Parents and gift buyers want a small indoor flying toy that a child can play with at once, without learning a remote control. We need a caged mini quadcopter steered by hand: it is tossed up, hovers, and moves away from a hand held beside or under it. Hands come close from every side, so the rotors need guarding all round.

We sell online at about 25 dollars. The toy travels singly by parcel, and one that arrives broken or will not fly comes back at our cost. It should look like bright coloured metal. It is used in dry rooms, falls often, and charges from our stock lead.

The maker is a toy moulder with hand assembly benches. Its tools take at most four side slides each, and once a board is in its housing, its workers can solder only from the open side.

| Target or limit | Value |
|---|---|
| Yearly volume | 500,000 |
| Cost leaving the factory | 6 dollars at most |
| Width, height | 125 mm, 60 mm at most |
| Mass | 45 g at most |
| Flight on one charge | 6 minutes |
| Power in hover, supply | 9.6 W, 3.7 V |
| Charging time | 90 minutes at most |
| Notices a hand | from 50 mm away or more |
| Fall onto a wooden floor | 1.5 m, still flies |
| Push of the charging plug | 35 N |
| Push on the power button | 10 N |
| Upward push on any sensor exposed underneath | 20 N |
| Charging plug | micro-USB B: shell 6.9 x 1.85 mm, body up to 10.6 x 8.5 mm |
| Toy safety | EN 71 and ASTM F963, age 8 and over |

**Design reasoning**

**What the numbers ask for**

Six minutes at 9.6 W is 0.96 Wh. I plan on 35 g, so each rotor lifts 8.75 g (0.086 N) in hover and needs more in hand for climbing and catching a toss. A 1.5 m fall brings 0.035 x 9.81 x 1.5 = 0.5 J into the cage. The plug's 35 N, the button's 10 N and the 20 N from below all end in the electronics, so these need solid stops.

**A saucer round four rotors**

| Choice | Taken | Alternative | Why it loses |
|---|---|---|---|
| Cage | Flat saucer | Ball | At 60 mm high, a ball has about 28 mm radius inside. Four rotors in it shrink to 23 mm, and ideal hover power rises by 36.6/23 = 1.6 times |
| Drive | Propeller on the motor shaft | Geared 45 mm propellers | They fit in 125 mm and cut ideal power by a fifth, but add four gear pairs and four shafts with bearings |
| Motor | Brushed, one transistor each | Brushless | Each needs a three-phase driver, which the 6 dollar aim does not allow |
| Sensing | Infrared echoes, one shared receiver | A distance chip for each direction | Several chips, each with its own wiring, against cheap diodes |
| Side beams | Two, with a slow turn to sweep them | Four | With a slide for each opening, four ports, a socket window and a button hole need six; the tool takes four |

The motors stand 33 mm from the centre on the diagonals, 46.7 mm apart. Propellers 36.6 mm across leave 10 mm between neighbours and 1.4 mm to the outer ring. The cage comes out 110 mm wide and 53.5 mm high.

**Two web shells, split at the rim**

The cage splits 31.3 mm above the ground, over the rotors, so both webs leave their moulds straight and the propellers go on from above. The upper cage is a spherical web 1.1 mm thick, with keels under its ribs. Eight pegs locate it and four screws hold it.

The lower frame carries everything else: a tub for cell and board, four motor cups with feet, eight channelled spokes and three guard rings 1.1 mm wide. Two bosses on the plain spokes are for a shipping plate, which the model doesn't have. Until it is designed, safe travel by parcel is missed: how it holds the toy in its carton, and keeps knocks off the feet and the receiver's lens, has to be worked out and drop-tested.

**Motors and lift**

Each motor is a 6 x 15 mm coreless type of 19,000 rpm per volt, or 60/(2π x 19,000) = 0.50 mN m per ampere.

| Each rotor | Needs (estimate, to be tested) | Motor gives |
|---|---|---|
| Hover, 32,000 rpm | 0.41 mN m, 0.89 A | 0.45 mN m rated |
| Full throttle at 3.7 V, 38,000 rpm | 0.59 mN m, 1.25 A | 0.70 mN m peak |

I estimate full thrust at 1.45 times the weight at 3.7 V and 1.3 times at 3.5 V. The motor's own bushes carry the propeller. The can stands on a ledge in its cup, held upright by three crush ribs 10 mm long. Three tighter ribs in the cover's cap stop it turning.

**Cell and charging**

A 300 mAh pouch cell holds 0.3 x 3.7 = 1.11 Wh, so six minutes uses 86% of it. Its 25C rating gives 7.5 A, against an estimated 5.7 A at full throttle on a fresh charge. It charges at about 0.3 A, and only between 3 and 45 °C.

The cell lies between the board's posts, 1.55 mm under the board. Polyester film keeps wire ends off the pouch, and a foam pad squeezed from 2.0 to 1.3 mm stops it rattling.

**Pushes on the board**

The board is 27 mm square. It sits on four posts, between eight ribs, and under four posts of the cover.

- **Plug, 35 N:** two ribs 1.1 mm wide meet the 0.8 mm board edge. That is 35/(2 x 1.1 x 0.8) = 20 MPa, which ABS stands. The plug's axis is 4.4 mm below the middle of the board's edge, so the posts also take 35 x 4.4/20 = 8 N a pair.
- **Button, 10 N:** the cap pushes a side switch, and the opposite ribs take the load at under 6 MPa.
- **Receiver, 20 N:** its lens hangs through the floor to catch echoes from below and from the sides. It stays 1.2 mm off a flat floor. On a bump, a strut behind it passes the push to the board and the cover's posts. The downward diode sits 5.8 - 4.5 = 1.3 mm inside the tub's underside; only its soft sleeve stands out, and gives until the tub takes a flat push.

The socket sits low so that the plug's body passes under the spoke with 18 - 17.25 = 0.75 mm to spare.

**Pieces, materials and processes**

| Piece | Material | Process | What it asks of the shape |
|---|---|---|---|
| Upper cage, body cover | ABS | Injection moulded, metallised, blue lacquer | Straight pull, draft |
| Lower frame | ABS | The same, with four slides | Side openings only on the x axis |
| Propellers, two of each hand | PP | Injection moulded | Crest of 0.8 mm or more, to help the blade fill |
| Button cap, receiver strut | ABS | Injection moulded | Two-plate tools, no slides |
| Control board | FR4 | Four-layer circuit board | Chips on top, socket and switch below |
| Emitter sleeves | Silicone | Cut from tube | Plain tube |
| Cell pad | Foam | Die cut | Flat, self-adhesive |
| Cell and socket shields | PET | Die cut | Flat, self-adhesive |

ABS takes the mirror coat well and is tough, though only the fall test can show whether so thin a web survives. PP bends where a stiffer blade would chip. At 500,000 a year the moulds cost little per toy.

Bought parts are the motors, cell, lamp, three infrared diodes, receiver, socket, switch and eight 1.4 x 5 mm screws.

**Fifteen wires, soldered from above**

Eight leads run from the motors up grooves in the cups and along the arms. Four run from the side emitters in the spoke channels, and three from the cell. All end in holes that are soldered from the top of the board, as the benches require.

**Order of assembly and service**

1. Put the button cap through the tub wall from inside, then lay in the cell with its films and pad.
2. Lower the finished board; its switch slides down behind the cap.
3. Press in the motors, and push the sleeved side emitters outward into their lugs.
4. Solder all leads, the cell's last.
5. Fit the cover with four screws from below, then the propellers.
6. Set on the upper cage with four more screws from below.

A damaged propeller is reached by taking off the upper cage. The cell needs a soldering iron.

**Check against the brief**

| Target | Verdict |
|---|---|
| 500,000 a year | To be tested: cavities and bench time are not yet planned |
| 6 dollars | Not costed; brushed motors, two side beams and one receiver serve it |
| 125 x 60 mm | Met: 110 x 53.5 mm |
| 45 g | To be tested: 35 g is an estimate |
| 6 minutes | To be tested: little charge is left over |
| 9.6 W at 3.7 V | To be tested: motors 4 x 0.89 A x 71% duty x 3.7 V = 9.4 W, which leaves 0.2 W for the electronics and the added guard rings. The regulator's 60 mA can take 0.06 x 3.7 = 0.2 W alone, so a lighter toy or better propellers must pay for the rings |
| 90 minutes' charging | To be tested: estimate 70 |
| Hand at 50 mm | To be tested |
| 1.5 m fall | To be tested |
| Plug 35 N, button 10 N, sensor 20 N | To be tested: the ribs hold by calculation, but solder, switch and receiver share the load |
| Micro-USB plug | To be tested: at its full depth the middle guard ring would clear the largest body by only 0.15 mm, which a plug tilted by half a degree uses up. A notch 13 mm wide over the plug therefore lifts the ring's underside to the spoke's 18 mm, which leaves 0.75 mm. Beside the spoke, the ring keeps 2.0 of its 2.6 mm there, or (2.0/2.6)² = 0.59 of its strength in bending. Where the spoke's wire channel cuts 1.1 mm into it from above, it keeps 0.9 of 1.5 mm, or (0.9/1.5)² = 0.36, helped only by the spoke's floor around it; the fall test must show that this is enough |
| EN 71, ASTM F963 | Missed: a finger can reach a blade from underneath; see the first point below. The rest is to be tested |

Weak spots I still have to settle:

- Underneath, the gaps are up to 11 mm, widest between the outer guard ring and the rim, so a child's finger can reach a blade. More rings would narrow them but block more air. The lower frame must have them all the same, close enough to keep a child's finger off the blades; their spacing, and the lift, hover power and flight time they cost, have to be tested. These rings are not yet in the model below, and they hold up its release. Above the blades, the web's gaps are up to 45.3 - 35.4 - 1.8 = 8.1 mm in plan; if a test finger reaches a blade there, the upper cage needs another ring too.
- Lift is thin once the cell sags, and hover uses 0.41 of the motor's rated 0.45 mN m. If the new rings use up either margin, the toy needs stronger motors or less mass.
- Each winding gives off 0.89² x 0.85 = 0.67 W inside a closed cup. Only the rotor's wash cools it. The winding's temperature over a full flight must be measured against the motor maker's limit; above that, the cups need vents.
- Two side beams leave blind sides until the toy turns. How fast it must turn to notice a hand there in time is still to be worked out.
- There is no pressure sensor, so height may drift beyond the reach of the downward echo. When that echo is lost, the firmware therefore eases the throttle until the toy has sunk back into reach; how far to ease it, on a full and on a low cell, has to be tested before release.

design.py (build123d, millimetres) builds the pieces and their assembly, and ends with product, the parts list, where each made piece names the folder of its shop programs. Its other words: bodies: what moves as one, the first standing still; joins: how the copies of a body hold; joints: a tree, each at 0 in the pose drawn; holds_by: the pair that keeps a setting, or hand, or load; followers: pushed along until they touch; cables: drawn only; order: each copy with the way it comes from, and how far; show: about six seconds of the product at work; yearly: how many are made in a year; spec: the ratings, loads, sizes and flows of such a product; drives: what moves each axis; balances: it walks, flies, swims or balances. Part 1 of 2:

FILE: design.py
"""Caged hand-steered mini quadcopter: four direct-drive rotors in a moulded web cage."""

from functools import cache
from math import asin, copysign, cos, degrees, hypot, pi, radians, sin, sqrt, tan

from build123d import *
from build123d.topology import SkipClean


WALL = 0.9
DRAFT = 1.0
RIB_DRAFT = 0.6
RADIUS = 55.0
DIAGONALS = (45, 135, 225, 315)

# Upper cage: a spherical web over a slotted rim
APEX = 53.5
DOME_R = 96.0
DOME_WALL = 1.1
DOME_RINGS = ((11.4, 1.5), (19.2, 1.5), (26.7, 1.5), (35.4, 1.7), (45.3, 1.9))  # radius, width
DOME_HUB_R = 4.7
DOME_RIM_R = 52.2
MAIN_RIB_W = 3.7
CROSS_RIB_W = 2.5
WINDOW_R = 0.8
WINDOW_EDGE_R = 0.3
KEEL_W, KEEL_H = 1.2, 1.0  # stiffeners under the ribs
HUB_DIMPLE_D, RING_DIMPLE_D, DIMPLE_DEPTH = 3.4, 1.6, 0.2
GATE_PIP_D = 1.8
RIM_WALL, TAB_WALL = 1.05, 1.3  # the tabs are a little thicker so that they fill
RIM_EDGE_R = 0.7
SEAM_Z = 31.3
SLOT_TOP_Z = 34.5
SLOT_ANGLE = 22
SLOT_R = 1.0
PEG_D, PEG_H, PEG_R, PEG_SIDE = 1.1, 1.3, 53.4, 2.8
FORK_W, FORK_L, PEG_PLAY = 1.3, 1.0, 0.15  # two ribs behind a tab take a pair of pegs between them

# Thread-forming screws 1.4 x 5
SCREW_D, SCREW_L = 1.4, 5.0
HEAD_D, HEAD_H = 2.7, 1.16
PILOT_D, CLEAR_D, HEAD_ROOM_D, BOSS_D = 1.1, 1.6, 3.0, 3.0
SCREW_GRIP = 1.0
COVER_PILOT_DEPTH, RIM_PILOT_DEPTH = 4.5, 4.9  # cored down to the wall
RIM_SCREW_R = 52.4
COVER_SCREW_R = 24.0

# Lower frame: ring, spokes and guard rings
DECK_Z = 20.0
RING_IN_R = 52.8
RING_LOW_Z = 27.5
RING_LOW_R = 54.3
RING_WALL = 1.0
SPOKE_W = 3.8
SPOKE_H = 2.0
CROSS_BEND = (45.3, 7.6)  # radius where the spoke's top starts to rise, and radius of the bend
MOTOR_BEND = (42.0, 12.0)
CHANNEL_END_R = 52.0
GUARD_RINGS = ((26.2, 1.3), (36.2, 2.6), (44.7, 1.3))  # radius, depth
GUARD_W = 1.1  # thinner rings would not fill
SPOKE_WINDOW_R, SPOKE_WINDOW_L = 41.0, 2.6
RIM_BOSS_R, RIM_BOSS_D, RIM_ROOM_D, RIM_SEAT_T = 52.2, 5.5, 3.4, 1.2
TRANSIT_BOSS_R, TRANSIT_BOSS_H = 20.0, 1.3
EJECTOR_R, EJECTOR_D = 36.0, 1.6
HEEL_PAD_R, HEEL_PAD_D, HEEL_PAD_Z = 51.0, 2.3, 23.0
BULKHEAD_R = 39.1
CLIP_H = 1.2
LUG_W, LUG_IN_R, LUG_OUT_R, LUG_HEEL_R = 7.0, 51.2, 54.0, 2.0

# Lower frame: tub, arms and motor cups
BODY_R = 16.2
ARM_ROOT, ARM_NECK = (16.0, 4.5), (30.0, 2.7)  # radius, half width
ARM_BLEND_R = 13.0
ARM_LOW_Z = 15.5
TUB_R, TUB_Z, TUB_EDGE_R, TUB_WALL = 15.85, 4.5, 1.2, 0.95
FLAT_AT, FLAT_W, FLAT_LEAD = 14.75, 9.0, 0.6  # four inner flats stiffen the wall at the spokes' roots, the socket's window and the button's hole
FLARE_R = 7.0
MOTOR_R = 33.0
CUP_D = 8.3
CUP_BORE, CAN_RIB_ANGLE = 6.05, 90
CUP_GRIP_D, CUP_RIB_H = 5.92, 10.0  # three long, light crush ribs keep the 6 mm can upright on its ledge
CAP_GRIP_D, CAP_RIB_H = 5.8, 3.0  # three tighter ones in the cover's open-sided cap hold it against turning
CUP_WELL_D, CUP_WELL_H = 4.4, 2.4  # room for the leads under the can
GROOVE_W, GROOVE_AT, RIDGE_D = 1.5, 3.0, 4.1  # lead groove on the cup's inner side, and the ridge over it
FOOT_TIP_D, FOOT_ROOT_D, FOOT_H, FOOT_BLEND_R = 2.0, 2.6, 4.6, 0.8
VENT_Y, VENT_L, VENT_W = 8.5, 8.0, 1.0
COVER_SEAT_Z = 16.9

# Body cover
CROWN_R, CROWN_LOW_Z, CROWN_TOP_Z = 12.6, 24.2, 26.8
CROWN_BEAD_W, CROWN_BEAD_H = 0.9, 0.3
CROWN_RIB_W, CROWN_RIB_H = 1.1, 0.2
ARM_TOP_Z = 23.1
SHOULDER_R = 1.9
LAMP_HOLE_D = 5.4
SHAFT_HOLE_D = 2.4
NOTCH_D = 2.0
COVER_WEB_Z, COVER_WEB_IN_R = 20.0, 4.0
NOSE_W, NOSE_L, NOSE_H = 2.0, 0.9, 1.2

# Coreless motor 0615
MOTOR_D, MOTOR_L, MOTOR_TOP_Z = 6.0, 15.0, 23.3
SHAFT_D, SHAFT_OUT = 1.0, 4.5
MOTOR_Z = MOTOR_TOP_Z - MOTOR_L

# Propellers
HUB_D, HUB_H, HUB_Z = 3.8, 4.0, 24.6
HUB_BORE, HUB_VENT_D = 1.1, 0.6
HUB_GRIP_D, HUB_RIB_ANGLE = 0.8, 110  # three crush ribs grip the 1 mm shaft, whose end stops on a shoulder
PROP_R = 18.3
PROP_PITCH = 23.0
BLADE_ROOT_T, BLADE_TIP_T = 0.9, 0.8  # at the section's crest; a thinner tip would not fill in PP
BLADE_CAMBER = 0.04  # of the chord
AEROFOIL = ((1.0, 0.25), (0.8, 0.8), (0.4, 1.0), (-0.1, 1.0), (-0.55, 0.85), (-1.0, 0.22))  # place from leading edge (1) to trailing edge (-1), share of the thickness
BLADE_ROOT_Z, BLADE_TIP_Z = 2.0, 2.5
BLADE_CHORDS = ((1.0, 2.8), (3.5, 4.0), (7.0, 6.1), (11.0, 7.1), (15.0, 6.8), (PROP_R, 5.8))  # radius, chord in plan
TIP_CORNER_R = 1.7
BLADE_ANGLES = (129, 36, 139, 42)
CLOCKWISE = (True, False, True, False)

# Control board and what stands on it
BOARD_W, BOARD_T, BOARD_CORNER_R = 27.0, 0.8, 2.0
BOARD_Z = 17.0
BOARD_TOP_Z = BOARD_Z + BOARD_T
POST_R, POST_L, POST_W, POST_WEB_Z, COVER_POST_D = 14.2, 2.2, 1.3, 13.3, 1.7
STOP_SIDE, STOP_W, STOP_PLAY, STOP_LEAD = 5.6, 1.1, 0.15, 0.7  # two ribs at each edge guide the board in, and take the push of plug and button
MOTOR_PAD_R, MOTOR_PAD_SIDE, WIRE_HOLE_D = 16.6, 1.0, 0.6
EMITTER_PAD_X, EMITTER_PAD_SIDE = 7.2, 0.8
CELL_PAD_SIDE, CELL_PAD_Y, CELL_HOLE_D = 2.2, -9.0, 0.9
LEG_W, LEG_HOLE_D, LEG_OUT, LEG_PITCH = 0.45, 0.75, 0.5, 1.27
LAMP_D, LAMP_H, LAMP_STAND = 5.0, 8.6, 1.9
DIODE_D, DIODE_L, DIODE_PITCH = 3.0, 5.2, 2.54
DOWN_EYE, DOWN_DIODE_Z = (-10.75, -5.95), 11.0
RECEIVER_L, RECEIVER_W, RECEIVER_T, RECEIVER_CORNER_R, LENS_D = 6.0, 4.8, 2.8, 0.8, 3.6
RECEIVER_X, RECEIVER_Z = 11.2, 3.0  # the lens stands clear under the tub, and takes the side echoes on its flank
RECEIVER_LEG_Y, RECEIVER_LEG_Z, RECEIVER_LEG_W, RECEIVER_HOLE_D = 5.1, 1.7, 0.4, 0.65
STRUT_T, STRUT_FOOT_W, STRUT_PRONG_W, STRUT_PEG_Y, STRUT_PEG_D, STRUT_HOLE_D = 1.2, 4.0, 1.5, 3.55, 0.9, 1.0  # backs the receiver
SENSOR_PLAY, SENSOR_LEAD = 0.2, 0.35
# Micro-USB B receptacle, raised type. The standard's largest plug body, 10.6 x 8.5, passes under the spoke and through a notch in the deepest guard ring
USB_MOUTH_X, USB_W, USB_H, USB_L = -14.5, 7.5, 2.45, 5.0
USB_RISE = 4.0  # from the board to the plug's axis
USB_Z = BOARD_Z - USB_RISE
USB_PINS, USB_PIN_D = [(USB_MOUTH_X + 4.6, y) for y in (-1.3, 1.3)], 0.6  # pin 1 (5 V) and pin 5 (ground), with the mouth's wide side down
USB_LEGS, USB_LEG_D = [(USB_MOUTH_X + x, y) for x in (2.2, 4.4) for y in (-3.6, 3.6)], 0.8
USB_WINDOW_W, USB_WINDOW_H = 7.8, 2.8  # for the plug's shell, 6.9 x 1.85
USB_FACE_X = -15.8  # a flat on the wall for the plug's body, within the standard's 1.3 of the mouth
PLUG_NOTCH_W = 13.0  # in the underside of the deepest guard ring, up to the spoke's underside
# Side-push switch, Alps SKRTLAE010, and the cap that reaches it through the wall
SWITCH_X, SWITCH_BACK, SWITCH_FRONT, SWITCH_W, SWITCH_H = 11.5, 1.35, 1.2, 4.5, 3.3
SWITCH_PEG_Y, SWITCH_HOLE_D = 2.125, 0.9
BUTTON_W, BUTTON_H, BUTTON_OUT, BUTTON_TRAVEL = 2.0, 1.2, 2.05, 0.2
BUTTON_Z = BOARD_Z - SWITCH_H / 2
KEY_W, KEY_H, KEY_Z, KEY_TIP_X = 4.4, 2.5, 14.6, 17.5
KEY_FLANGE, KEY_PLAY, KEY_GAP = 0.7, 0.15, 0.15
KEY_X = SWITCH_X + BUTTON_OUT + KEY_GAP
KEY_TRAVEL = KEY_GAP + BUTTON_TRAVEL

# Sleeves of the infrared emitters
SLEEVE_BORE = 2.5  # stretched over the 3 mm diode
SIDE_SLEEVE_D, SIDE_SLEEVE_L, SIDE_SLEEVE_R, EMITTER_Z = 5.0, 10.0, 44.2, 22.4
SIDE_DIODE_IN = 3.0  # its lens stands just behind the sleeve's mouth
PORT_D = 4.6  # squeezes the sleeve's end
EMITTER_TAIL_R = 35.0
DOWN_SLEEVE_D, DOWN_SLEEVE_Z = 4.0, 3.5
DOWN_SLEEVE_L = BOARD_Z - DOWN_SLEEVE_Z  # it stands on the board, and so keeps its diode upright

# Pouch cell 101725 at its largest sizes, lying along y between socket and switch; its pad and its shields
CELL_L, CELL_W, CELL_T, CELL_CORNER_R = 25.0, 17.0, 10.0, 1.0
CELL_TAPE_L, CELL_TAPE_T = 3.0, 6.0
CELL_Z = TUB_Z + TUB_WALL
POUCH_Y = CELL_TAPE_L / 2
PAD_L, PAD_W, PAD_T, PAD_CORNER_R = 18.0, 12.0, 2.0, 1.5  # squeezed by a third
SHIELD_L, SHIELD_W, SHIELD_T = 22.0, 16.0, 0.25  # keeps the wire ends off the whole pouch
FLANK_L, FLANK_H, FLANK_Z = 10.0, 7.0, 11.5  # the same film on the pouch's side, behind the socket

MOTOR_WIRE_D, EMITTER_WIRE_D, CELL_WIRE_D, THERMISTOR_WIRE_D = 0.5, 0.8, 0.9, 0.5
CHANNEL_W = SPOKE_W - 2 * WALL
CHANNEL_Z = DECK_Z - SPOKE_H + WALL
WIRE_Z = CHANNEL_Z + 0.55
WIRE_SIDE = 0.47
ON_FLOOR = (Align.CENTER, Align.CENTER, Align.MIN)
HANGING = (Align.CENTER, Align.CENTER, Align.MAX)
UP, DOWN = [0, 0, 1], [0, 0, -1]


def lean(height, angle=DRAFT):
    return height * tan(radians(angle))


def polar(r, angle, side=0.0):
    """x, y of the point at radius r on that spoke, and so far to its left."""
    a = radians(angle)
    return r * cos(a) - side * sin(a), r * sin(a) + side * cos(a)


def section(*points):
    """A half section in r, z. A third number makes the way to that point an arc of that radius, clockwise if positive."""
    with BuildSketch(Plane.XZ) as sketch:
        with BuildLine():
            for a, b in zip(points, points[1:] + points[:1]):
                if len(b) == 3:
                    RadiusArc(a[:2], b[:2], b[2])
                else:
                    Line(a[:2], b)
        make_face()
    return sketch.sketch


def turned(*points):
    with BuildPart() as solid:
        revolve(section(*points), Axis.Z)
    return solid.part


def level(z, height):
    """The plane at level z that faces up, or down for a negative height."""
    return Plane((0, 0, z), x_dir=(1, 0, 0), z_dir=(0, 0, 1 if height > 0 else -1))


def bars(angles, r0, r1, width, z, height, draft=RIB_DRAFT):
    """Radial bars of that width at level z, tapering as they rise (or fall, with a negative height)."""
    with BuildPart() as solid:
        with BuildSketch(level(z, height)):
            with Locations(*[Rot(0, 0, a if height > 0 else -a) * Pos((r0 + r1) / 2, 0) for a in angles]):
                Rectangle(r1 - r0, width)
        extrude(amount=abs(height), taper=draft)
    return solid.part


def posts(places, d, z, height, draft=DRAFT):
    """Round posts of diameter d at level z, tapering as they rise (or fall, with a negative height)."""
    far = d / 2 - lean(abs(height), draft)
    post = turned((0, 0), (d / 2, 0), (far, height), (0, height))
    with BuildPart() as solid:
        with Locations(*[(x, y, z) for x, y in places]):
            add(post)
    return solid.part


def pilots(places, z, depth):
    """Pilot holes that rise from level z, each with a lead-in for the screw's tip."""
    hole = turned((0, 0), (CLEAR_D / 2, 0), (PILOT_D / 2, 0.3), (PILOT_D / 2, depth), (0, depth))
    with BuildPart() as solid:
        with Locations(*[(x, y, z) for x, y in places]):
            add(hole)
    return solid.part


def crush_ribs(grip_d, angle, z, height):
    """Three V-ribs along a bore, from level z up or down. Their crests lie on a circle of grip_d, and run out in a lead-in."""
    r, depth, end = grip_d / 2, 0.2, z + height
    with BuildPart() as ribs:
        with BuildSketch(Plane.XY.offset(z)):
            with PolarLocations(r, 3):
                Polygon((0, 0), (depth, -lean(depth, angle / 2)), (depth, lean(depth, angle / 2)), align=None)
        extrude(amount=height)
        revolve(section((0, end), (r + depth, end), (0, end - copysign(2 * (r + depth), height))), Axis.Z, mode=Mode.SUBTRACT)
    return ribs.part


def common(a, b):
    with BuildPart() as solid:
        add(a)
        add(b, mode=Mode.INTERSECT)
    return solid.part


BOARD_POSTS = [polar(POST_R, a) for a in DIAGONALS]
RIM_SCREWS = [polar(RIM_SCREW_R, a) for a in DIAGONALS]
RIM_BOSSES = [polar(RIM_BOSS_R, a) for a in DIAGONALS]
COVER_SCREWS = [polar(COVER_SCREW_R, a) for a in DIAGONALS]
MOTORS = [polar(MOTOR_R, a) for a in DIAGONALS]
CUPS = [Location((*at, 0), (0, 0, a)) for at, a in zip(MOTORS, DIAGONALS)]
PEGS = [polar(PEG_R, a, side) for a in (0, 90, 180, 270) for side in (-PEG_SIDE, PEG_SIDE)]


# ---------------------------------------------------------------- upper cage

def dome_z(r, sink=0.0):
    return APEX - DOME_R + sqrt((DOME_R - sink) ** 2 - r ** 2)


def under_dome(r, sink):
    """All that lies within radius r under the dome's surface, sunk by so much."""
    return turned((0, SEAM_Z), (r, SEAM_Z), (r, dome_z(r, sink)), (0, APEX - sink, sink - DOME_R))


def dome_windows():
    edges = [DOME_HUB_R, *(r + way * w / 2 for r, w in DOME_RINGS for way in (-1, 1)), DOME_RIM_R]
    with BuildSketch(Plane.XY.offset(SLOT_TOP_Z)) as sketch:
        for k, r in enumerate(reversed(edges)):
            Circle(r, mode=Mode.SUBTRACT if k % 2 else Mode.ADD)
        for a in DIAGONALS[:2]:
            Rectangle(2 * RADIUS, MAIN_RIB_W, rotation=a, mode=Mode.SUBTRACT)
        with PolarLocations(DOME_RINGS[0][0], 4):
            Rectangle(RADIUS, CROSS_RIB_W, align=(Align.MIN, Align.CENTER), mode=Mode.SUBTRACT)
        fillet(sketch.vertices(), WINDOW_R)
    return sketch.sketch


def rim_tabs():
    """Eight tabs carry the dome down to the seam; the slots lie between them."""
    tab_h = SLOT_TOP_Z - SEAM_Z
    inner, buried = RADIUS - TAB_WALL, RADIUS - RIM_WALL / 2
    top = dome_z(inner, DOME_WALL) + 0.2
    slot_w = 2 * (RADIUS - RIM_WALL) * sin(radians(SLOT_ANGLE / 2))
    with BuildPart() as tabs:
        revolve(section((inner - lean(top - SEAM_Z, 1.5), top), (inner, SEAM_Z), (RADIUS - lean(tab_h, RIB_DRAFT), SEAM_Z), (RADIUS, SLOT_TOP_Z), (buried, SLOT_TOP_Z), (buried, top)), Axis.Z)
        with BuildSketch(*[Plane.YZ.rotated((0, 0, 22.5 + 45 * k)).offset(inner - 3) for k in range(8)]) as slot:
            with Locations((0, SLOT_TOP_Z)):
                Trapezoid(slot_w + 2 * lean(2 * tab_h, 5), 2 * tab_h, 85, align=(Align.CENTER, Align.MAX))
            fillet(slot.vertices().group_by(Axis.Y)[-1], SLOT_R)
        extrude(amount=6, mode=Mode.SUBTRACT)
    return tabs.part


def keel(r0, r1):
    """A stiffener under a rib, on the +x axis."""
    high, low = DOME_WALL - 0.3, DOME_WALL + KEEL_H
    with BuildPart() as rib:
        extrude(section((r0, dome_z(r0, high)), (r1, dome_z(r1, high), DOME_R - high), (r1, dome_z(r1, low)), (r0, dome_z(r0, low), low - DOME_R)), amount=KEEL_W / 2, both=True)
    return rib.part


def dome_quarter():
    """The web between two main ribs, with its windows' edges rounded."""
    inner, edge = RADIUS - RIM_WALL, RADIUS - lean(1.7)
    pip, dimple, crest = GATE_PIP_D / 2, HUB_DIMPLE_D / 2, inner - lean(1)
    ring, ball = DOME_RINGS[3][0], RING_DIMPLE_D ** 2 / 8 / DIMPLE_DEPTH + DIMPLE_DEPTH / 2
    with BuildSketch(Plane.XZ) as shell:
        add(Plane.XZ.to_local_coords(section(
            (0, APEX), (pip, APEX), (pip + 0.1, APEX - DIMPLE_DEPTH), (dimple, dome_z(dimple), -2.5), (edge, dome_z(edge), DOME_R), (RADIUS, SLOT_TOP_Z), (inner, SLOT_TOP_Z),
            (crest, dome_z(crest, DOME_WALL)), (dimple, dome_z(dimple, DOME_WALL), DOME_WALL - DOME_R), (0, dome_z(dimple, DOME_WALL)))))
        fillet(shell.vertices().sort_by_distance((edge, dome_z(edge)))[0], RIM_EDGE_R)
    with BuildPart() as web:
        revolve(shell.sketch.rotate(Axis.Z, DIAGONALS[0]), Axis.Z, 90)
        with Locations(Pos(0, 0, APEX - DOME_R) * Rot(-degrees(asin(ring / DOME_R)), 0, 0) * Pos(0, 0, DOME_R + ball - DIMPLE_DEPTH)):
            Sphere(ball, rotation=(0, -90, 0), mode=Mode.SUBTRACT)
        extrude(dome_windows(), amount=APEX, mode=Mode.SUBTRACT)
        top = max((f for f in web.faces() if f.inner_wires()), key=lambda f: len(f.inner_wires()))
        fillet([e for w in top.inner_wires() if w.length > 2 * pi * RING_DIMPLE_D for e in w.edges()], WINDOW_EDGE_R)
    return web.part


def cage_underside():
    """Tabs, stiffeners, screw bosses and the pegs' fork under that quarter."""
    height = dome_z(RIM_SCREW_R - BOSS_D) - SEAM_Z
    screws, buried = RIM_SCREWS[:2], RADIUS - RIM_WALL / 2
    prong = bars((90,), RADIUS - TAB_WALL - FORK_L, buried, FORK_W, SEAM_Z, height, -DRAFT)
    with BuildPart() as under:
        add([posts(screws, BOSS_D, SEAM_Z, height, -1.5), bars(DIAGONALS[:2], RIM_SCREW_R, buried, BOSS_D - 0.6, SEAM_Z, height, -DRAFT)])
        with GridLocations(2 * (PEG_SIDE + PEG_PLAY + 0.1) + PEG_D + FORK_W, 0, 2, 1):
            add(prong)
        add(under_dome(RADIUS - 0.1, DOME_WALL - 0.4), mode=Mode.INTERSECT)
        add([rim_tabs(), Rot(0, 0, 90) * keel(DOME_RINGS[0][0] - 2.2, RADIUS - RIM_WALL + 0.3), *(Rot(0, 0, a) * keel(DOME_HUB_R / 2, RIM_SCREW_R) for a in DIAGONALS[:2])])
        add([pilots(screws, SEAM_Z, RIM_PILOT_DEPTH), posts(PEGS[2:4], PEG_D + 2 * PEG_PLAY, SEAM_Z, PEG_H + 0.3, 0)], mode=Mode.SUBTRACT)
        Box(2 * RADIUS, 2 * RADIUS, APEX, rotation=(0, 0, DIAGONALS[0]), align=Align.MIN, mode=Mode.INTERSECT)
    return under.part


@cache
def cage_quarter():
    with BuildPart() as quarter:
        add(dome_quarter())
        add(cage_underside())
    return quarter.part.solid()


def four_round(quarter):
    """Four quarters joined about the z axis."""
    with SkipClean():
        return quarter.fuse(*(quarter.rotate(Axis.Z, a) for a in (90, 180, 270)), glue=True)


@cache
def make_upper_cage():
    with BuildPart() as cage:
        add(four_round(cage_quarter()), clean=False)
    return cage.part


# ---------------------------------------------------------------- lower frame

def star(plane, inset=0.0):
    """The body's outline: a round middle that flows into four arms."""
    slope = (ARM_ROOT[1] - ARM_NECK[1]) / (ARM_NECK[0] - ARM_ROOT[0])
    half = lambda r: ARM_NECK[1] + slope * (ARM_NECK[0] - r) - inset * sqrt(1 + slope ** 2)
    with BuildSketch(plane) as sketch:
        Circle(BODY_R - inset)
        with PolarLocations(0, 4, 45):
            Polygon((8, -half(8)), (MOTOR_R, -half(MOTOR_R)), (MOTOR_R, half(MOTOR_R)), (8, half(8)), align=None)
        fillet([v for v in sketch.vertices() if Vector(v.X, v.Y).length < BODY_R + 1 and abs(v.Y) > 1], ARM_BLEND_R + inset)
    return sketch.sketch


def bowl(inset=0.0):
    """The tub, flaring into the arms' undersides."""
    flare_z = ARM_LOW_Z - FLARE_R
    waist = TUB_R + lean(flare_z - TUB_Z)
    with BuildPart() as solid:
        revolve(section((0, TUB_Z + inset), (TUB_R - inset, TUB_Z + inset), (waist - inset, flare_z), (waist + FLARE_R, ARM_LOW_Z + inset, FLARE_R + inset),
                        (MOTOR_R + 5, ARM_LOW_Z + inset), (MOTOR_R + 5, DECK_Z), (0, DECK_Z)), Axis.Z)
        fillet(solid.edges().group_by(Axis.Z)[0], max(TUB_EDGE_R - inset, 0.3))
    return solid.part


@cache
def hull(inset=0.0):
    with BuildPart() as solid:
        extrude(star(level(DECK_Z, -1), inset), amount=DECK_Z - TUB_Z + 1, taper=DRAFT)
        add(bowl(inset), mode=Mode.INTERSECT)
    return solid.part


@cache
def tub_room():
    low, high = TUB_Z, DECK_Z - FLAT_LEAD
    flat = section((FLAT_AT - lean(DECK_Z - low), low), (BODY_R, low), (BODY_R, DECK_Z), (FLAT_AT + FLAT_LEAD, DECK_Z), (FLAT_AT - lean(FLAT_LEAD), high))
    with BuildPart() as room:
        add(hull(TUB_WALL))
        for a in (0, 90, 180, 270):
            extrude(flat.rotate(Axis.Z, a), amount=FLAT_W / 2, both=True, mode=Mode.SUBTRACT)
    return room.part


def plug_face():
    """What is taken off the tub's wall and the deepest guard ring for the plug's body."""
    top, ring_r = DECK_Z - SPOKE_H, GUARD_RINGS[1][0]
    with BuildPart() as relief:
        extrude(section((USB_FACE_X + lean(top), 0), (USB_FACE_X, top), (-BODY_R - 1, top), (-BODY_R - 1, 0)), amount=FLAT_W / 2, both=True)
        add(bars((180,), ring_r - 1.5, ring_r + 1.5, PLUG_NOTCH_W, top, -2, -RIB_DRAFT))
    return relief.part


def deck_z(r, bend, sink=0.0):
    """Height of a spoke's top, which runs level and then bends up to the ring; or of a line sunk so far under it."""
    return DECK_Z + bend[1] - sqrt((bend[1] + sink) ** 2 - (r - bend[0]) ** 2)


def deck_line(bend):
    """A spoke's top, from the ring inward."""
    knee = RING_IN_R - lean(4)
    return (RING_IN_R, SEAM_Z - WALL), (knee, deck_z(knee, bend)), (bend[0], DECK_Z, bend[1])


def cross_spoke_shell():
    """The dish of which the two plain spokes are strips."""
    heel, low = RADIUS - 0.3, DECK_Z - SPOKE_H
    return turned((BODY_R - 1, low), (CROSS_BEND[0], low), (heel, deck_z(heel, CROSS_BEND, SPOKE_H), -CROSS_BEND[1] - SPOKE_H),
                  (heel + 0.1, SEAM_Z - WALL), *deck_line(CROSS_BEND), (BODY_R - 1, DECK_Z))


def motor_spoke_shell(heel):
    """The motor spokes are deeper where they leave the cups."""
    low = ARM_LOW_Z + 0.3
    return turned((MOTOR_R + 1, low), (MOTOR_R + 5, low), (RADIUS - 0.6, deck_z(RADIUS - 0.6, MOTOR_BEND, SPOKE_H), -19.5), (heel, RING_LOW_Z + 0.5),
                  (heel, SEAM_Z), (RING_IN_R + lean(WALL), SEAM_Z), *deck_line(MOTOR_BEND), (MOTOR_R + 1, DECK_Z))


def motor_cup():
    """One cup with its foot, on the z axis; a low ridge covers the lead groove."""
    r, low = CUP_D / 2, MOTOR_Z - 0.8
    ridge = RIDGE_D / 2 - lean(ARM_LOW_Z - low, RIB_DRAFT)
    with BuildSketch(Plane.XZ) as profile:
        add(Plane.XZ.to_local_coords(section((0, 0), (FOOT_TIP_D / 2, 0.9, -1.05), (FOOT_ROOT_D / 2, FOOT_H), (r - lean(DECK_Z - low, RIB_DRAFT), low, -3.2), (r, DECK_Z), (0, DECK_Z))))
        fillet(profile.vertices().sort_by_distance((FOOT_ROOT_D / 2, FOOT_H))[0], FOOT_BLEND_R)
    with BuildPart() as cup:
        revolve(profile.sketch, Axis.Z)
        with Locations((0.2 - GROOVE_AT, 0)):
            add(turned((0, low - ridge), (ridge, low, -ridge - 0.01), (RIDGE_D / 2, ARM_LOW_Z + 0.5), (0, ARM_LOW_Z + 0.5)))
    return cup.part


@cache
def cup_room():
    well_z, reach = MOTOR_Z - CUP_WELL_H, GROOVE_AT + GROOVE_W
    with BuildPart() as room:
        with BuildSketch(level(DECK_Z, -1)):
            SlotCenterPoint((-GROOVE_AT / 2, 0), (0, 0), GROOVE_W + 0.15)
        extrude(amount=DECK_Z - well_z, taper=RIB_DRAFT)
        add(turned((0, well_z + 0.1), (CUP_WELL_D / 2, well_z + 0.1), (reach, MOTOR_Z), (reach, DECK_Z), (0, DECK_Z)), mode=Mode.INTERSECT)
        revolve(section((0, well_z), (CUP_WELL_D / 2 - 1, well_z), (CUP_WELL_D / 2, MOTOR_Z, -2.9), (CUP_BORE / 2, MOTOR_Z),
                        (CUP_BORE / 2 + lean(DECK_Z - MOTOR_Z, RIB_DRAFT), DECK_Z), (0, DECK_Z)), Axis.Z)
        add(crush_ribs(CUP_GRIP_D, CAN_RIB_ANGLE, MOTOR_Z, CUP_RIB_H), mode=Mode.SUBTRACT)
    return room.part


def emitter_spoke():
    """A level spoke on the +x axis, and the tongue under the ring that holds the side emitter."""
    low, back = DECK_Z - SPOKE_H, RING_IN_R - 0.3
    with BuildPart() as spoke:
        extrude(section((LUG_IN_R, low), (RADIUS, low), (RADIUS, SEAM_Z), (back + 0.1, SEAM_Z), (back, RING_LOW_Z + 0.3), (LUG_IN_R + 0.1, RING_LOW_Z - 1), (LUG_IN_R, DECK_Z)),
                amount=LUG_W, both=True)
        with BuildSketch(Plane.YZ.offset(LUG_IN_R - 1)) as face:
            with Locations((0, SEAM_Z)):
                Trapezoid(LUG_W + 0.2, SEAM_Z - low - 0.6, 90 - DRAFT, rotation=180, align=(Align.CENTER, Align.MIN))
            fillet(face.vertices().group_by(Axis.Y)[0], LUG_W / 2 - 1)
        extrude(amount=5, mode=Mode.INTERSECT)
        add(bars((0,), BODY_R - 1, LUG_OUT_R, SPOKE_W, DECK_Z, -SPOKE_H))
        extrude(section((0, low), (LUG_OUT_R - LUG_HEEL_R - 0.1, low), (LUG_OUT_R - 0.1, low + LUG_HEEL_R, -LUG_HEEL_R),
                        (RING_LOW_R - 0.1, SEAM_Z), (0, SEAM_Z)), amount=LUG_W, both=True, mode=Mode.INTERSECT)
    return spoke.part


def guard_ring(r, depth):
    top, low = GUARD_W / 2, GUARD_W / 2 - lean(depth)
    return turned((r - low, DECK_Z - depth), (r + low, DECK_Z - depth), (r + top, DECK_Z), (r - top, DECK_Z))


@cache
def frame_skin():
    """The lower frame before its pockets and holes."""
    spoke_w = SPOKE_W + 2 * lean(SEAM_Z - DECK_Z, RIB_DRAFT)
    cup, spoke = motor_cup(), emitter_spoke()
    with BuildPart() as skin:
        # outer ring: a flange on a skirt
        revolve(section((RING_IN_R + lean(WALL), SEAM_Z), (RING_IN_R, SEAM_Z - WALL), (RING_LOW_R - RING_WALL + 0.2, SEAM_Z - WALL), (RING_LOW_R - RING_WALL + 0.25, RING_LOW_Z),
                        (RING_LOW_R + 0.15, RING_LOW_Z), (RADIUS - lean(WALL), SEAM_Z - WALL - 0.2), (RADIUS, SEAM_Z)), Axis.Z)
        add([common(cross_spoke_shell(), bars((90, 270), 10, 60, spoke_w, SEAM_Z, -20)),
             common(motor_spoke_shell(RADIUS - 0.5), bars(DIAGONALS, 10, 60, spoke_w, SEAM_Z, -20)),
             spoke, Rot(0, 0, 180) * spoke])
        # sleeves round the rim screws, and their seats
        add(common(motor_spoke_shell(RADIUS + 0.5), posts(RIM_BOSSES, RIM_BOSS_D, SEAM_Z, -12, RIB_DRAFT)))
        add(posts(RIM_BOSSES, RIM_ROOM_D, SEAM_Z - RIM_SEAT_T, RIM_SEAT_T, 0))
        add([hull(), *(at * cup for at in CUPS)])
        add([guard_ring(r, depth) for r, depth in GUARD_RINGS])
        add(plug_face(), mode=Mode.SUBTRACT)
    return skin.part


def channels():
    """The hollows of the eight spokes."""
    sink, end, low = SPOKE_H - WALL, CHANNEL_END_R + 0.5, ARM_LOW_Z + 0.3 + WALL
    shallow = turned((BODY_R, CHANNEL_Z), (CROSS_BEND[0], CHANNEL_Z), (end, deck_z(end, CROSS_BEND, sink), -CROSS_BEND[1] - sink), (end, SEAM_Z), (BODY_R, SEAM_Z))
    deep = turned((MOTOR_R, low), (MOTOR_R + 5, low), (end, deck_z(end, MOTOR_BEND, sink), -19), (end, SEAM_Z), (MOTOR_R, SEAM_Z))
    width = CHANNEL_W + 2 * lean(RING_LOW_Z - DECK_Z, RIB_DRAFT)
    with BuildPart() as hollow:
        add([common(shallow, bars((90, 270), TRANSIT_BOSS_R, CHANNEL_END_R, width, RING_LOW_Z, -12)),
             common(deep, bars(DIAGONALS, MOTOR_R + CUP_D / 2 + 0.4, RIM_BOSS_R - RIM_BOSS_D / 2 - 0.3, width, RING_LOW_Z, -12)),
             bars((0, 180), BODY_R - 2, LUG_IN_R - 1.2, CHANNEL_W, DECK_Z, CHANNEL_Z - DECK_Z)])
        add(bars(DIAGONALS, BULKHEAD_R - WALL / 2, BULKHEAD_R + WALL / 2, SPOKE_W, DECK_Z, -5, -RIB_DRAFT), mode=Mode.SUBTRACT)
    return hollow.part


def heel_pads():
    """A level pad for an ejector where each plain spoke turns up."""
    end, sink = HEEL_PAD_R + HEEL_PAD_D, SPOKE_H - WALL / 2
    above = turned((CROSS_BEND[0], DECK_Z - sink), (end, deck_z(end, CROSS_BEND, sink), -CROSS_BEND[1] - sink), (end, SEAM_Z), (CROSS_BEND[0], SEAM_Z))
    return common(posts([(0, HEEL_PAD_R), (0, -HEEL_PAD_R)], HEEL_PAD_D, HEEL_PAD_Z, -4, -DRAFT), above)


def sensor_holes(z, play):
    with BuildSketch(Plane.XY.offset(z)) as sketch:
        with Locations(DOWN_EYE):
            Circle(DOWN_SLEEVE_D / 2 + play)
        with Locations((RECEIVER_X, 0)):
            RectangleRounded(RECEIVER_W + 2 * play, RECEIVER_L + 2 * play, RECEIVER_CORNER_R + play)
    return sketch.sketch


def floor_openings():
    """Star vent, and two sensor holes with a lead-in, in the tub's floor."""
    with BuildPart() as holes:
        with BuildSketch(Plane.XY.offset(TUB_Z)):
            with Locations((0, VENT_Y)):
                for a in (0, 45, 90, 135):
                    SlotOverall(VENT_L, VENT_W, rotation=a + 22.5)
            with Locations((RECEIVER_X, 0)):
                RectangleRounded(2 * LEG_PITCH + RECEIVER_LEG_W + 4 * SENSOR_PLAY, RECEIVER_LEG_Y + RECEIVER_LEG_W + SENSOR_PLAY, 0.4, align=(Align.CENTER, Align.MIN))
        extrude(amount=TUB_WALL + 0.5)
        extrude(sensor_holes(TUB_Z, SENSOR_PLAY), amount=TUB_WALL)
        extrude(sensor_holes(CELL_Z, SENSOR_PLAY + SENSOR_LEAD), amount=0.5)
        for mouth, throat in zip(sensor_holes(CELL_Z, SENSOR_PLAY + SENSOR_LEAD).faces(), sensor_holes(CELL_Z - 0.5, SENSOR_PLAY).faces()):
            loft([mouth, throat])
    return holes.part


def wall_hole(way, z, width, height, corner_r, length):
    """A hole through the tub's wall at +x (way 1) or -x (way -1), from just inside the flat."""
    with BuildPart() as hole:
        with BuildSketch(Plane.YZ.offset(way * (FLAT_AT - 0.5))):
            with Locations((0, z)):
                RectangleRounded(width, height, corner_r)
        extrude(amount=way * length)
    return hole.part


def usb_window(length):
    return wall_hole(-1, USB_Z, USB_WINDOW_W, USB_WINDOW_H, 0.6, length)


def key_hole(length):
    return wall_hole(1, KEY_Z, KEY_W + 2 * KEY_PLAY, KEY_H + 2 * KEY_PLAY, 1 + KEY_PLAY, length)


def emitter_port(length):
    with BuildPart() as port:
        with BuildSketch(Plane.YZ.offset(LUG_IN_R - 0.5)):
            with Locations((0, EMITTER_Z)):
                Circle(PORT_D / 2)
        extrude(amount=length)
    return port.part


def head_rooms():
    """Ways for the screw heads and the driver, from below."""
    with BuildPart() as ways:
        add(posts(RIM_BOSSES, RIM_ROOM_D, SEAM_Z - RIM_SEAT_T, -12, -RIB_DRAFT))
        add(posts(COVER_SCREWS, HEAD_ROOM_D, COVER_SEAT_Z, -5, 0))
    return ways.part


def pegs():
    """The pegs that guide the cage, each with a lead-in."""
    with BuildPart() as solid:
        with Locations(*[(x, y, SEAM_Z) for x, y in PEGS]):
            Cylinder(PEG_D / 2, PEG_H, align=ON_FLOOR)
        chamfer(solid.edges().group_by(Axis.Z)[-1], 0.25)
    return solid.part


def board_posts():
    """Four posts carry the board and hold the cell sideways; a web ties each to the wall"""
    foot_z = CELL_Z - 0.2
    with BuildPart() as stand:
        with BuildSketch(level(BOARD_Z, -1)):
            with PolarLocations(POST_R, 4, DIAGONALS[0]):
                RectangleRounded(POST_L, POST_W, 0.5)
        extrude(amount=BOARD_Z - foot_z, taper=-RIB_DRAFT)
        add(bars(DIAGONALS, POST_R, BODY_R + 2, WALL, POST_WEB_Z, foot_z - POST_WEB_Z, -RIB_DRAFT))
        add(hull(WALL / 2), mode=Mode.INTERSECT)
    return stand.part


def board_stops():
    """Eight ribs on the tub's wall stand round the board's edge; they take it before the sensors reach the floor."""
    face, top = BOARD_W / 2 + STOP_PLAY, DECK_Z - 0.05
    low, back = CELL_Z - 0.2, BODY_R + 1
    with BuildPart() as rib:
        extrude(section((face - lean(BOARD_Z - low), low), (back, low), (back, top), (face + STOP_LEAD, top), (face + lean(top - STOP_LEAD - BOARD_Z), top - STOP_LEAD)), amount=STOP_W, both=True)
        add(bars((0,), face - 1, back + 1, STOP_W, top, low - top, -DRAFT), mode=Mode.INTERSECT)
    with BuildPart() as stops:
        with PolarLocations(0, 4):
            with GridLocations(0, 2 * STOP_SIDE, 1, 2):
                add(rib.part)
        add(hull(WALL / 2), mode=Mode.INTERSECT)
    return stops.part


@cache
def make_lower_frame():
    transit = [(0, TRANSIT_BOSS_R), (0, -TRANSIT_BOSS_R)]
    clips = [polar(GUARD_RINGS[1][0], a, side * (SPOKE_W - 0.6) / 2) for a in (0, 180) for side in (-1, 1)]
    seat_z = ARM_LOW_Z + WALL / 2 + 0.1
    with BuildPart() as frame:
        add(frame_skin())
        add([tub_room(), channels(), *(at * cup_room() for at in CUPS)], mode=Mode.SUBTRACT)
        add([board_posts(), board_stops(), heel_pads(),
             common(posts(COVER_SCREWS, HEAD_ROOM_D + 2 * WALL + 0.6, seat_z, COVER_SEAT_Z + SCREW_GRIP - seat_z), hull(WALL / 2)),  # screw seats
             posts(transit, BOSS_D, CHANNEL_Z - 0.2, DECK_Z + TRANSIT_BOSS_H - CHANNEL_Z + 0.2),  # for the transit plate
             posts([(0, EJECTOR_R), (0, -EJECTOR_R)], EJECTOR_D, CHANNEL_Z, 0.1, 0),  # ejector marks
             posts(clips, GUARD_W - 0.1, DECK_Z - 0.1, CLIP_H),  # wire guides
             pegs()])
        add([head_rooms(),
             posts(transit, PILOT_D, DECK_Z + TRANSIT_BOSS_H, -5, 0),
             posts(RIM_SCREWS, CLEAR_D, SEAM_Z, -RIM_SEAT_T - 1, 0),
             posts(COVER_SCREWS, CLEAR_D, COVER_SEAT_Z - 1, SCREW_GRIP + 2, 0),
             bars(DIAGONALS, SPOKE_WINDOW_R - SPOKE_WINDOW_L / 2, SPOKE_WINDOW_R + SPOKE_WINDOW_L / 2, CHANNEL_W - 0.4, DECK_Z - 1, -5),
             usb_window(3), key_hole(3), *(Rot(0, 0, a) * emitter_port(4) for a in (0, 180))], mode=Mode.SUBTRACT)
        add(floor_openings(), mode=Mode.SUBTRACT)
    return frame.part


# ---------------------------------------------------------------- body cover

def crown(inset=0.0):
    """The cover's top: a low dome, and the slope from its foot down the arms."""
    ball = (CROWN_R ** 2 + (CROWN_TOP_Z - CROWN_LOW_Z) ** 2) / (2 * (CROWN_TOP_Z - CROWN_LOW_Z))
    drop = inset * 1.2  # measured upright, on the slope
    return turned((0, DECK_Z), (MOTOR_R + 5, DECK_Z), (MOTOR_R + 5, ARM_TOP_Z - 0.5 - inset), (CROWN_R, CROWN_LOW_Z - drop), (0, CROWN_TOP_Z - drop, -ball))


@cache
def cover_hull(inset=0.0):
    reach = lambda edge: hypot(edge.position_at(0.5).X, edge.position_at(0.5).Y)
    with BuildPart() as solid:
        extrude(star(level(DECK_Z, 1), inset), amount=CROWN_TOP_Z + 1 - DECK_Z, taper=2 * DRAFT)
        add(crown(inset), mode=Mode.INTERSECT)
        fillet([e for e in solid.edges() if e.bounding_box().min.Z > DECK_Z + 0.5 and CROWN_R + 1.5 < reach(e) < MOTOR_R - 1], SHOULDER_R - inset)
    return solid.part


@cache
def cover_skin():
    bead_z = CROWN_LOW_Z + CROWN_BEAD_H
    with BuildPart() as ribs:
        with BuildSketch(Plane.XY.offset(DECK_Z + 1)):
            with PolarLocations((CROWN_R + LAMP_HOLE_D / 2) / 2 - 0.2, 4):
                SlotOverall(CROWN_R - LAMP_HOLE_D / 2 - 1.4, CROWN_RIB_W)
        extrude(amount=CROWN_TOP_Z - DECK_Z)
        add(Pos(0, 0, CROWN_RIB_H) * crown(), mode=Mode.INTERSECT)
    with BuildPart() as skin:
        add(posts(MOTORS, CUP_D, DECK_Z, MOTOR_TOP_Z + WALL - DECK_Z, RIB_DRAFT))
        fillet(skin.edges().group_by(Axis.Z)[-1], 0.8)
        add(cover_hull())
        revolve(section((CROWN_R, CROWN_LOW_Z - 0.3), (CROWN_R + CROWN_BEAD_W + 0.2, CROWN_LOW_Z - 0.3), (CROWN_R + CROWN_BEAD_W - 0.1, bead_z), (CROWN_R + 0.3, bead_z)), Axis.Z)
        add([ribs.part, bars(DIAGONALS, MOTOR_R, MOTOR_R + CUP_D / 2 + NOSE_L, NOSE_W, DECK_Z, NOSE_H, DRAFT)])
    return skin.part


def cover_webs():
    """A web ties each board post to its screw boss, and runs out under the dome."""
    with BuildPart() as webs:
        add(bars(DIAGONALS, COVER_WEB_IN_R, COVER_SCREW_R, WALL, COVER_WEB_Z, CROWN_TOP_Z - COVER_WEB_Z, -RIB_DRAFT))
        add(crown(WALL / 2), mode=Mode.INTERSECT)
        revolve(section((0, COVER_WEB_Z), (POST_R, COVER_WEB_Z), (COVER_WEB_IN_R, CROWN_LOW_Z), (0, CROWN_LOW_Z)), Axis.Z, mode=Mode.SUBTRACT)
    return webs.part


@cache
def make_body_cover():
    boss_z = COVER_SEAT_Z + SCREW_GRIP
    with BuildPart() as cap:
        revolve(section((0, DECK_Z), (CUP_BORE / 2 + 0.2, DECK_Z), (CUP_BORE / 2 + lean(CAP_RIB_H, RIB_DRAFT), MOTOR_TOP_Z - CAP_RIB_H), (CUP_BORE / 2, MOTOR_TOP_Z), (0, MOTOR_TOP_Z)), Axis.Z)
        add(crush_ribs(CAP_GRIP_D, CAN_RIB_ANGLE, MOTOR_TOP_Z, -CAP_RIB_H), mode=Mode.SUBTRACT)
    with BuildPart() as cover:
        add(cover_skin())
        add([cover_hull(WALL), *(at * cap.part for at in CUPS)], mode=Mode.SUBTRACT)
        # screw bosses, four posts that hold the board down, and their webs
        add([posts(COVER_SCREWS, BOSS_D - 0.1, boss_z, ARM_TOP_Z - 0.2 - boss_z, -RIB_DRAFT), posts(BOARD_POSTS, COVER_POST_D, BOARD_TOP_Z, CROWN_LOW_Z - 0.3 - BOARD_TOP_Z, -RIB_DRAFT)])
        add(cover_webs())
        add([pilots(COVER_SCREWS, boss_z, COVER_PILOT_DEPTH), posts(MOTORS, SHAFT_HOLE_D, MOTOR_TOP_Z, 2, 0), posts([(0, 0)], LAMP_HOLE_D, DECK_Z, 8, 0)], mode=Mode.SUBTRACT)
        # an arch over the root of each cross spoke; the emitters' wires leave through two of them
        with Locations((0, 0, DECK_Z - 0.1)):
            with PolarLocations(BODY_R, 4):
                Cylinder(NOTCH_D / 2, 4 * WALL, rotation=(0, 90, 0), mode=Mode.SUBTRACT)
    return cover.part


# ---------------------------------------------------------------- propellers

BLADE_STATIONS = (0.5, 3.5, 7.0, 11.0, 15.0, 19.0)
BLADE_TRIM = 0.15  # the outline leaves a land of 0.35 at the leading edge and 0.25 at the trailing edge


def half_chord(r):
    (r0, c0), (r1, c1) = next((pair for pair in zip(BLADE_CHORDS, BLADE_CHORDS[1:]) if r <= pair[1][0]), BLADE_CHORDS[-2:])
    return (c0 + (c1 - c0) * (r - r0) / (r1 - r0)) / 2


def blade_point(r, hand, place, share=0.0):
    """y, z at radius r and that place along the chord, a share of the thickness above the mean line. hand 1 turns anticlockwise."""
    half, slope = half_chord(r) + BLADE_TRIM, PROP_PITCH / (2 * pi * sqrt(r ** 2 + 12))
    thickness = BLADE_ROOT_T + (BLADE_TIP_T - BLADE_ROOT_T) * (r / PROP_R) ** 2
    mean = BLADE_ROOT_Z + (BLADE_TIP_Z - BLADE_ROOT_Z) * r / PROP_R + half * place * (slope - 2 * BLADE_CAMBER * place)
    return hand * place * half, mean + share * thickness * sqrt(1 + slope ** 2)


def blade_sheet(hand):
    with BuildPart() as sheet:
        for r in BLADE_STATIONS:
            with BuildSketch(Plane.YZ.offset(r)):
                with BuildLine():
                    upper, lower = (Spline(*[blade_point(r, hand, place, side * share / 2) for place, share in AEROFOIL]) for side in (1, -1))
                    Line(upper @ 0, lower @ 0)
                    Line(upper @ 1, lower @ 1)
                make_face()
        loft()
    return sheet.part


def blade_plan():
    with BuildSketch(Plane.XY.offset(-5)) as plan:
        with BuildLine():
            left = Spline(*[(r, c / 2) for r, c in BLADE_CHORDS])
            right = Spline(*[(r, -c / 2) for r, c in BLADE_CHORDS])
            Line(left @ 0, right @ 0)
            Line(left @ 1, right @ 1)
        make_face()
        fillet(plan.vertices().group_by(Axis.X)[-1], TIP_CORNER_R)
    return plan.sketch


def hub_bore():
    """A ribbed bore with a lead-in; the shaft's end stops on its shoulder."""
    r, vent, depth = HUB_BORE / 2, HUB_VENT_D / 2, MOTOR_TOP_Z + SHAFT_OUT - HUB_Z
    with BuildPart() as bore:
        revolve(section((0, 0), (r + 0.25, 0), (r, 0.25), (r, depth), (vent, depth), (vent, HUB_H), (0, HUB_H)), Axis.Z)
        add(crush_ribs(HUB_GRIP_D, HUB_RIB_ANGLE, depth, 0.3 - depth), mode=Mode.SUBTRACT)
    return bore.part


def propeller(hand):
    with BuildPart() as blade:
        extrude(blade_plan(), amount=15, dir=(0, 0, 1))
        add(blade_sheet(hand), mode=Mode.INTERSECT)
    with BuildPart() as prop:
        revolve(section((0, 0), (HUB_D / 2 - 0.04, 0), (HUB_D / 2, HUB_H / 2), (HUB_D / 2 - 0.04, HUB_H), (0, HUB_H)), Axis.Z)
        fillet(prop.edges().group_by(Axis.Z)[-1], 0.4)
        with PolarLocations(0, 2):
            add(blade.part)
        add(hub_bore(), mode=Mode.SUBTRACT)
    return prop.part


@cache
def make_propeller_cw():
    return propeller(-1)


@cache
def make_propeller_ccw():
    return propeller(1)


# ---------------------------------------------------------------- board, sleeves and pad

MOTOR_PADS = [[polar(MOTOR_PAD_R, a, side) for side in (MOTOR_PAD_SIDE, -MOTOR_PAD_SIDE)] for a in DIAGONALS]
EMITTER_PADS = [[(way * EMITTER_PAD_X, y) for y in (-EMITTER_PAD_SIDE, EMITTER_PAD_SIDE)] for way in (1, -1)]
CELL_PADS = [(x, CELL_PAD_Y) for x in (-CELL_PAD_SIDE, CELL_PAD_SIDE, 0)]  # plus, minus, thermistor
LAMP_PADS = [((k - 1.5) * LEG_PITCH, 0) for k in range(4)]
DIODE_PADS = [(DOWN_EYE[0] + way * DIODE_PITCH / 2, DOWN_EYE[1]) for way in (-1, 1)]
RECEIVER_PADS = [(RECEIVER_X + k * LEG_PITCH, RECEIVER_LEG_Y) for k in (-1, 0, 1)]  # output, ground, supply: left to right, facing the lens with the legs down
STRUT_HOLES = [(RECEIVER_X, way * STRUT_PEG_Y) for way in (-1, 1)]
SWITCH_HOLES = [(SWITCH_X, way * SWITCH_PEG_Y) for way in (-1, 1)]


def make_control_board():
    with BuildPart() as board:
        with BuildSketch():
            RectangleRounded(BOARD_W, BOARD_W, BOARD_CORNER_R)
            for places, d in ((sum(MOTOR_PADS + EMITTER_PADS, []), WIRE_HOLE_D), (CELL_PADS, CELL_HOLE_D), (LAMP_PADS + DIODE_PADS, LEG_HOLE_D), (RECEIVER_PADS, RECEIVER_HOLE_D),
                              (USB_PINS, USB_PIN_D), (USB_LEGS, USB_LEG_D), (STRUT_HOLES, STRUT_HOLE_D), (SWITCH_HOLES, SWITCH_HOLE_D)):
                with Locations(*places):
                    Circle(d / 2, mode=Mode.SUBTRACT)
        extrude(amount=BOARD_T)
    return board.part

def make_receiver_strut():
    """A fork that stands on the receiver's back, straddles the switch and is pegged into the board. It sets the receiver's height, and takes a push on its lens"""
    height = BOARD_Z - RECEIVER_Z - RECEIVER_T
    crotch, inner, outer = height - SWITCH_H - 0.4, STRUT_PEG_Y - STRUT_PRONG_W / 2, STRUT_PEG_Y + STRUT_PRONG_W / 2
    with BuildPart() as strut:
        with BuildSketch(Plane.YZ) as fork:
            Polygon((0, 0), (STRUT_FOOT_W / 2, 0), (outer, crotch - 1), (outer, height), (inner, height), (inner, crotch), (0, crotch), align=None)
            mirror(about=Plane.YZ)
            fillet([v for v in fork.vertices() if abs(abs(v.X) - inner) < 0.01 and v.Y < height - 1], 0.4)
        extrude(amount=STRUT_T / 2, both=True)
        with Locations(*[(0, y, height) for _, y in STRUT_HOLES]):
            Cylinder(STRUT_PEG_D / 2, BOARD_T, align=ON_FLOOR)
        chamfer(strut.edges().group_by(Axis.Z)[-1], 0.15)
    return strut.part


def make_button_cap():
    """A key that goes through the wall from inside; its flange keeps it in, and slopes so that the switch slides down behind it."""
    with BuildPart() as cap:
        with BuildSketch(Plane.YZ):
            RectangleRounded(KEY_W + 2 * KEY_FLANGE, KEY_H + 2 * KEY_FLANGE, 1)
        extrude(amount=WALL)
        chamfer(cap.edges().group_by(Axis.X)[0], 0.4)
        with BuildSketch(Plane.YZ.offset(WALL)):
            RectangleRounded(KEY_W, KEY_H, 1)
        extrude(amount=KEY_TIP_X - KEY_X - WALL, taper=RIB_DRAFT)
        fillet(cap.edges().group_by(Axis.X)[-1], 0.5)
    return cap.part


def sleeve(d, length):
    with BuildPart() as tube:
        with BuildSketch():
            Circle(d / 2)
            Circle(SLEEVE_BORE / 2, mode=Mode.SUBTRACT)
        extrude(amount=length)
    return tube.part


def make_side_sleeve():
    return sleeve(SIDE_SLEEVE_D, SIDE_SLEEVE_L)


def make_down_sleeve():
    return sleeve(DOWN_SLEEVE_D, DOWN_SLEEVE_L)


def patch(length, width, thickness):
    with BuildPart() as sheet:
        with BuildSketch():
            RectangleRounded(length, width, PAD_CORNER_R)
        extrude(amount=thickness)
    return sheet.part


def make_cell_pad():
    return patch(PAD_W, PAD_L, PAD_T)


def make_cell_shield():
    return patch(SHIELD_W, SHIELD_L, SHIELD_T)


def make_socket_shield():
    return patch(FLANK_H, FLANK_L, SHIELD_T)


# ---------------------------------------------------------------- bought parts

def make_motor_can():
    with BuildPart() as can:
        Cylinder(MOTOR_D / 2, MOTOR_L, align=ON_FLOOR)
        fillet(can.edges().group_by(Axis.Z)[-1], 0.4)
        chamfer(can.edges().group_by(Axis.Z)[0], 0.2)
        with Locations((0, 0, MOTOR_L)):
            Cylinder(SHAFT_D / 2 + 0.02, MOTOR_L - 2, align=HANGING, mode=Mode.SUBTRACT)
    return can.part


def make_motor_shaft():
    with BuildPart() as shaft:
        with Locations((0, 0, 2.05)):
            Cylinder(SHAFT_D / 2, MOTOR_L + SHAFT_OUT - 2.05, align=ON_FLOOR)
        chamfer(shaft.edges().group_by(Axis.Z)[-1], 0.15)
    return shaft.part


def bulb(d, length):
    return section((0, 0), (d / 2, 0), (d / 2, length - d / 2), (0, length, -d / 2))


def make_side_emitter():
    """3 mm diode looking along +x; its sleeved legs slope down into the spoke's channel."""
    back, drop = EMITTER_TAIL_R - SIDE_SLEEVE_R, WIRE_Z - EMITTER_Z
    with BuildPart() as diode:
        with Locations(Pos(SIDE_DIODE_IN, 0, 0) * Rot(0, 90, 0)):
            add(revolve(bulb(DIODE_D, DIODE_L), Axis.Z, mode=Mode.PRIVATE))
        for way in (-1, 1):
            with BuildLine() as leg:
                FilletPolyline((SIDE_DIODE_IN + 0.5, way * 1.0, 0), (-1.6, way * 1.0, 0), (back + 2.2, way * WIRE_SIDE, drop), (back, way * WIRE_SIDE, drop), radius=2)
            with BuildSketch(Plane(leg.line @ 0, z_dir=leg.line % 0)):
                Circle(0.45)
            sweep(path=leg.line)
    return diode.part


def make_down_emitter():
    """3 mm diode looking down, on legs that reach through the board."""
    with BuildPart() as diode:
        with Locations(Rot(180, 0, 0)):
            add(revolve(bulb(DIODE_D, DIODE_L), Axis.Z, mode=Mode.PRIVATE))
        with GridLocations(DIODE_PITCH, 0, 2, 1):
            Box(LEG_W, LEG_W, BOARD_TOP_Z + LEG_OUT - DOWN_DIODE_Z, align=ON_FLOOR)
    return diode.part


def make_receiver():
    """Receiver module hanging through the tub's floor, lens down, legs bent up to the board."""
    leg = RECEIVER_LEG_W
    with BuildPart() as module:
        with BuildSketch():
            RectangleRounded(RECEIVER_W, RECEIVER_L, RECEIVER_CORNER_R)
        extrude(amount=RECEIVER_T)
        Sphere(LENS_D / 2, arc_size2=0, align=HANGING)
        with GridLocations(LEG_PITCH, 0, 3, 1):
            with Locations((0, 0, RECEIVER_LEG_Z)):
                Box(leg, RECEIVER_LEG_Y, leg, align=(Align.CENTER, Align.MIN, Align.MIN))
            with Locations((0, RECEIVER_LEG_Y, RECEIVER_LEG_Z)):
                Box(leg, leg, BOARD_TOP_Z + LEG_OUT - RECEIVER_Z - RECEIVER_LEG_Z, align=ON_FLOOR)
    return module.part


def make_lamp():
    with BuildPart() as lamp:
        revolve(bulb(LAMP_D, LAMP_H), Axis.Z)
        Cylinder(LAMP_D / 2 + 0.4, 1, align=ON_FLOOR)
        with Locations(*LAMP_PADS):
            Box(LEG_W, LEG_W, LAMP_STAND + BOARD_T + LEG_OUT, align=HANGING)
    return lamp.part


def make_usb_socket():
    """Micro-USB B receptacle on its pedestal under the board, mouth toward -x, narrow side to the board; four legs of its shell and two pins go through the board."""
    depth, back = USB_RISE + USB_H / 2, USB_MOUTH_X + USB_L
    mouth = Plane.YZ.offset(USB_MOUTH_X).shift_origin((USB_MOUTH_X, 0, -depth))
    with BuildPart() as socket:
        with BuildSketch(mouth):
            Polygon((USB_W / 2, 0), (USB_W / 2, 1.5), (2.85, USB_H), (-2.85, USB_H), (-USB_W / 2, 1.5), (-USB_W / 2, 0), align=None)
        extrude(amount=USB_L)
        with Locations((back, 0, 0)):
            Box(USB_L - 1.5, USB_W, depth, align=(Align.MAX, Align.CENTER, Align.MAX))
        with BuildSketch(mouth):
            Polygon((3.45, 0.3), (3.45, 1.4), (2.7, 2.15), (-2.7, 2.15), (-3.45, 1.4), (-3.45, 0.3), align=None)
            with Locations((0, 0.88)):
                Rectangle(5, 0.6, mode=Mode.SUBTRACT)
        extrude(amount=3.5, mode=Mode.SUBTRACT)
        with Locations(*USB_LEGS):
            Box(0.6, 0.3, BOARD_T + LEG_OUT, align=ON_FLOOR)
        with Locations(*USB_PINS):
            Box(0.2, 0.4, BOARD_T + LEG_OUT, align=ON_FLOOR)
    return socket.part


def make_switch_body():
    with BuildPart() as body:
        with BuildSketch(Plane.YZ.offset(-SWITCH_BACK)):
            Rectangle(SWITCH_W, SWITCH_H)
        extrude(amount=SWITCH_BACK + SWITCH_FRONT)
        with BuildSketch(Plane.YZ.offset(-BUTTON_TRAVEL)):
            Rectangle(BUTTON_W + 0.1, BUTTON_H + 0.1)
        extrude(amount=BUTTON_OUT, mode=Mode.SUBTRACT)
        with Locations((0, 0, SWITCH_H / 2)):
            with GridLocations(0, 2 * SWITCH_PEG_Y, 1, 2):
                Box(0.7, 0.25, 0.6, align=ON_FLOOR)
    return body.part


def make_switch_button():
    with BuildPart() as button:
        with BuildSketch(Plane.YZ):
            Rectangle(BUTTON_W, BUTTON_H)
        extrude(amount=BUTTON_OUT)
        fillet(button.edges().group_by(Axis.X)[-1], 0.2)
    return button.part
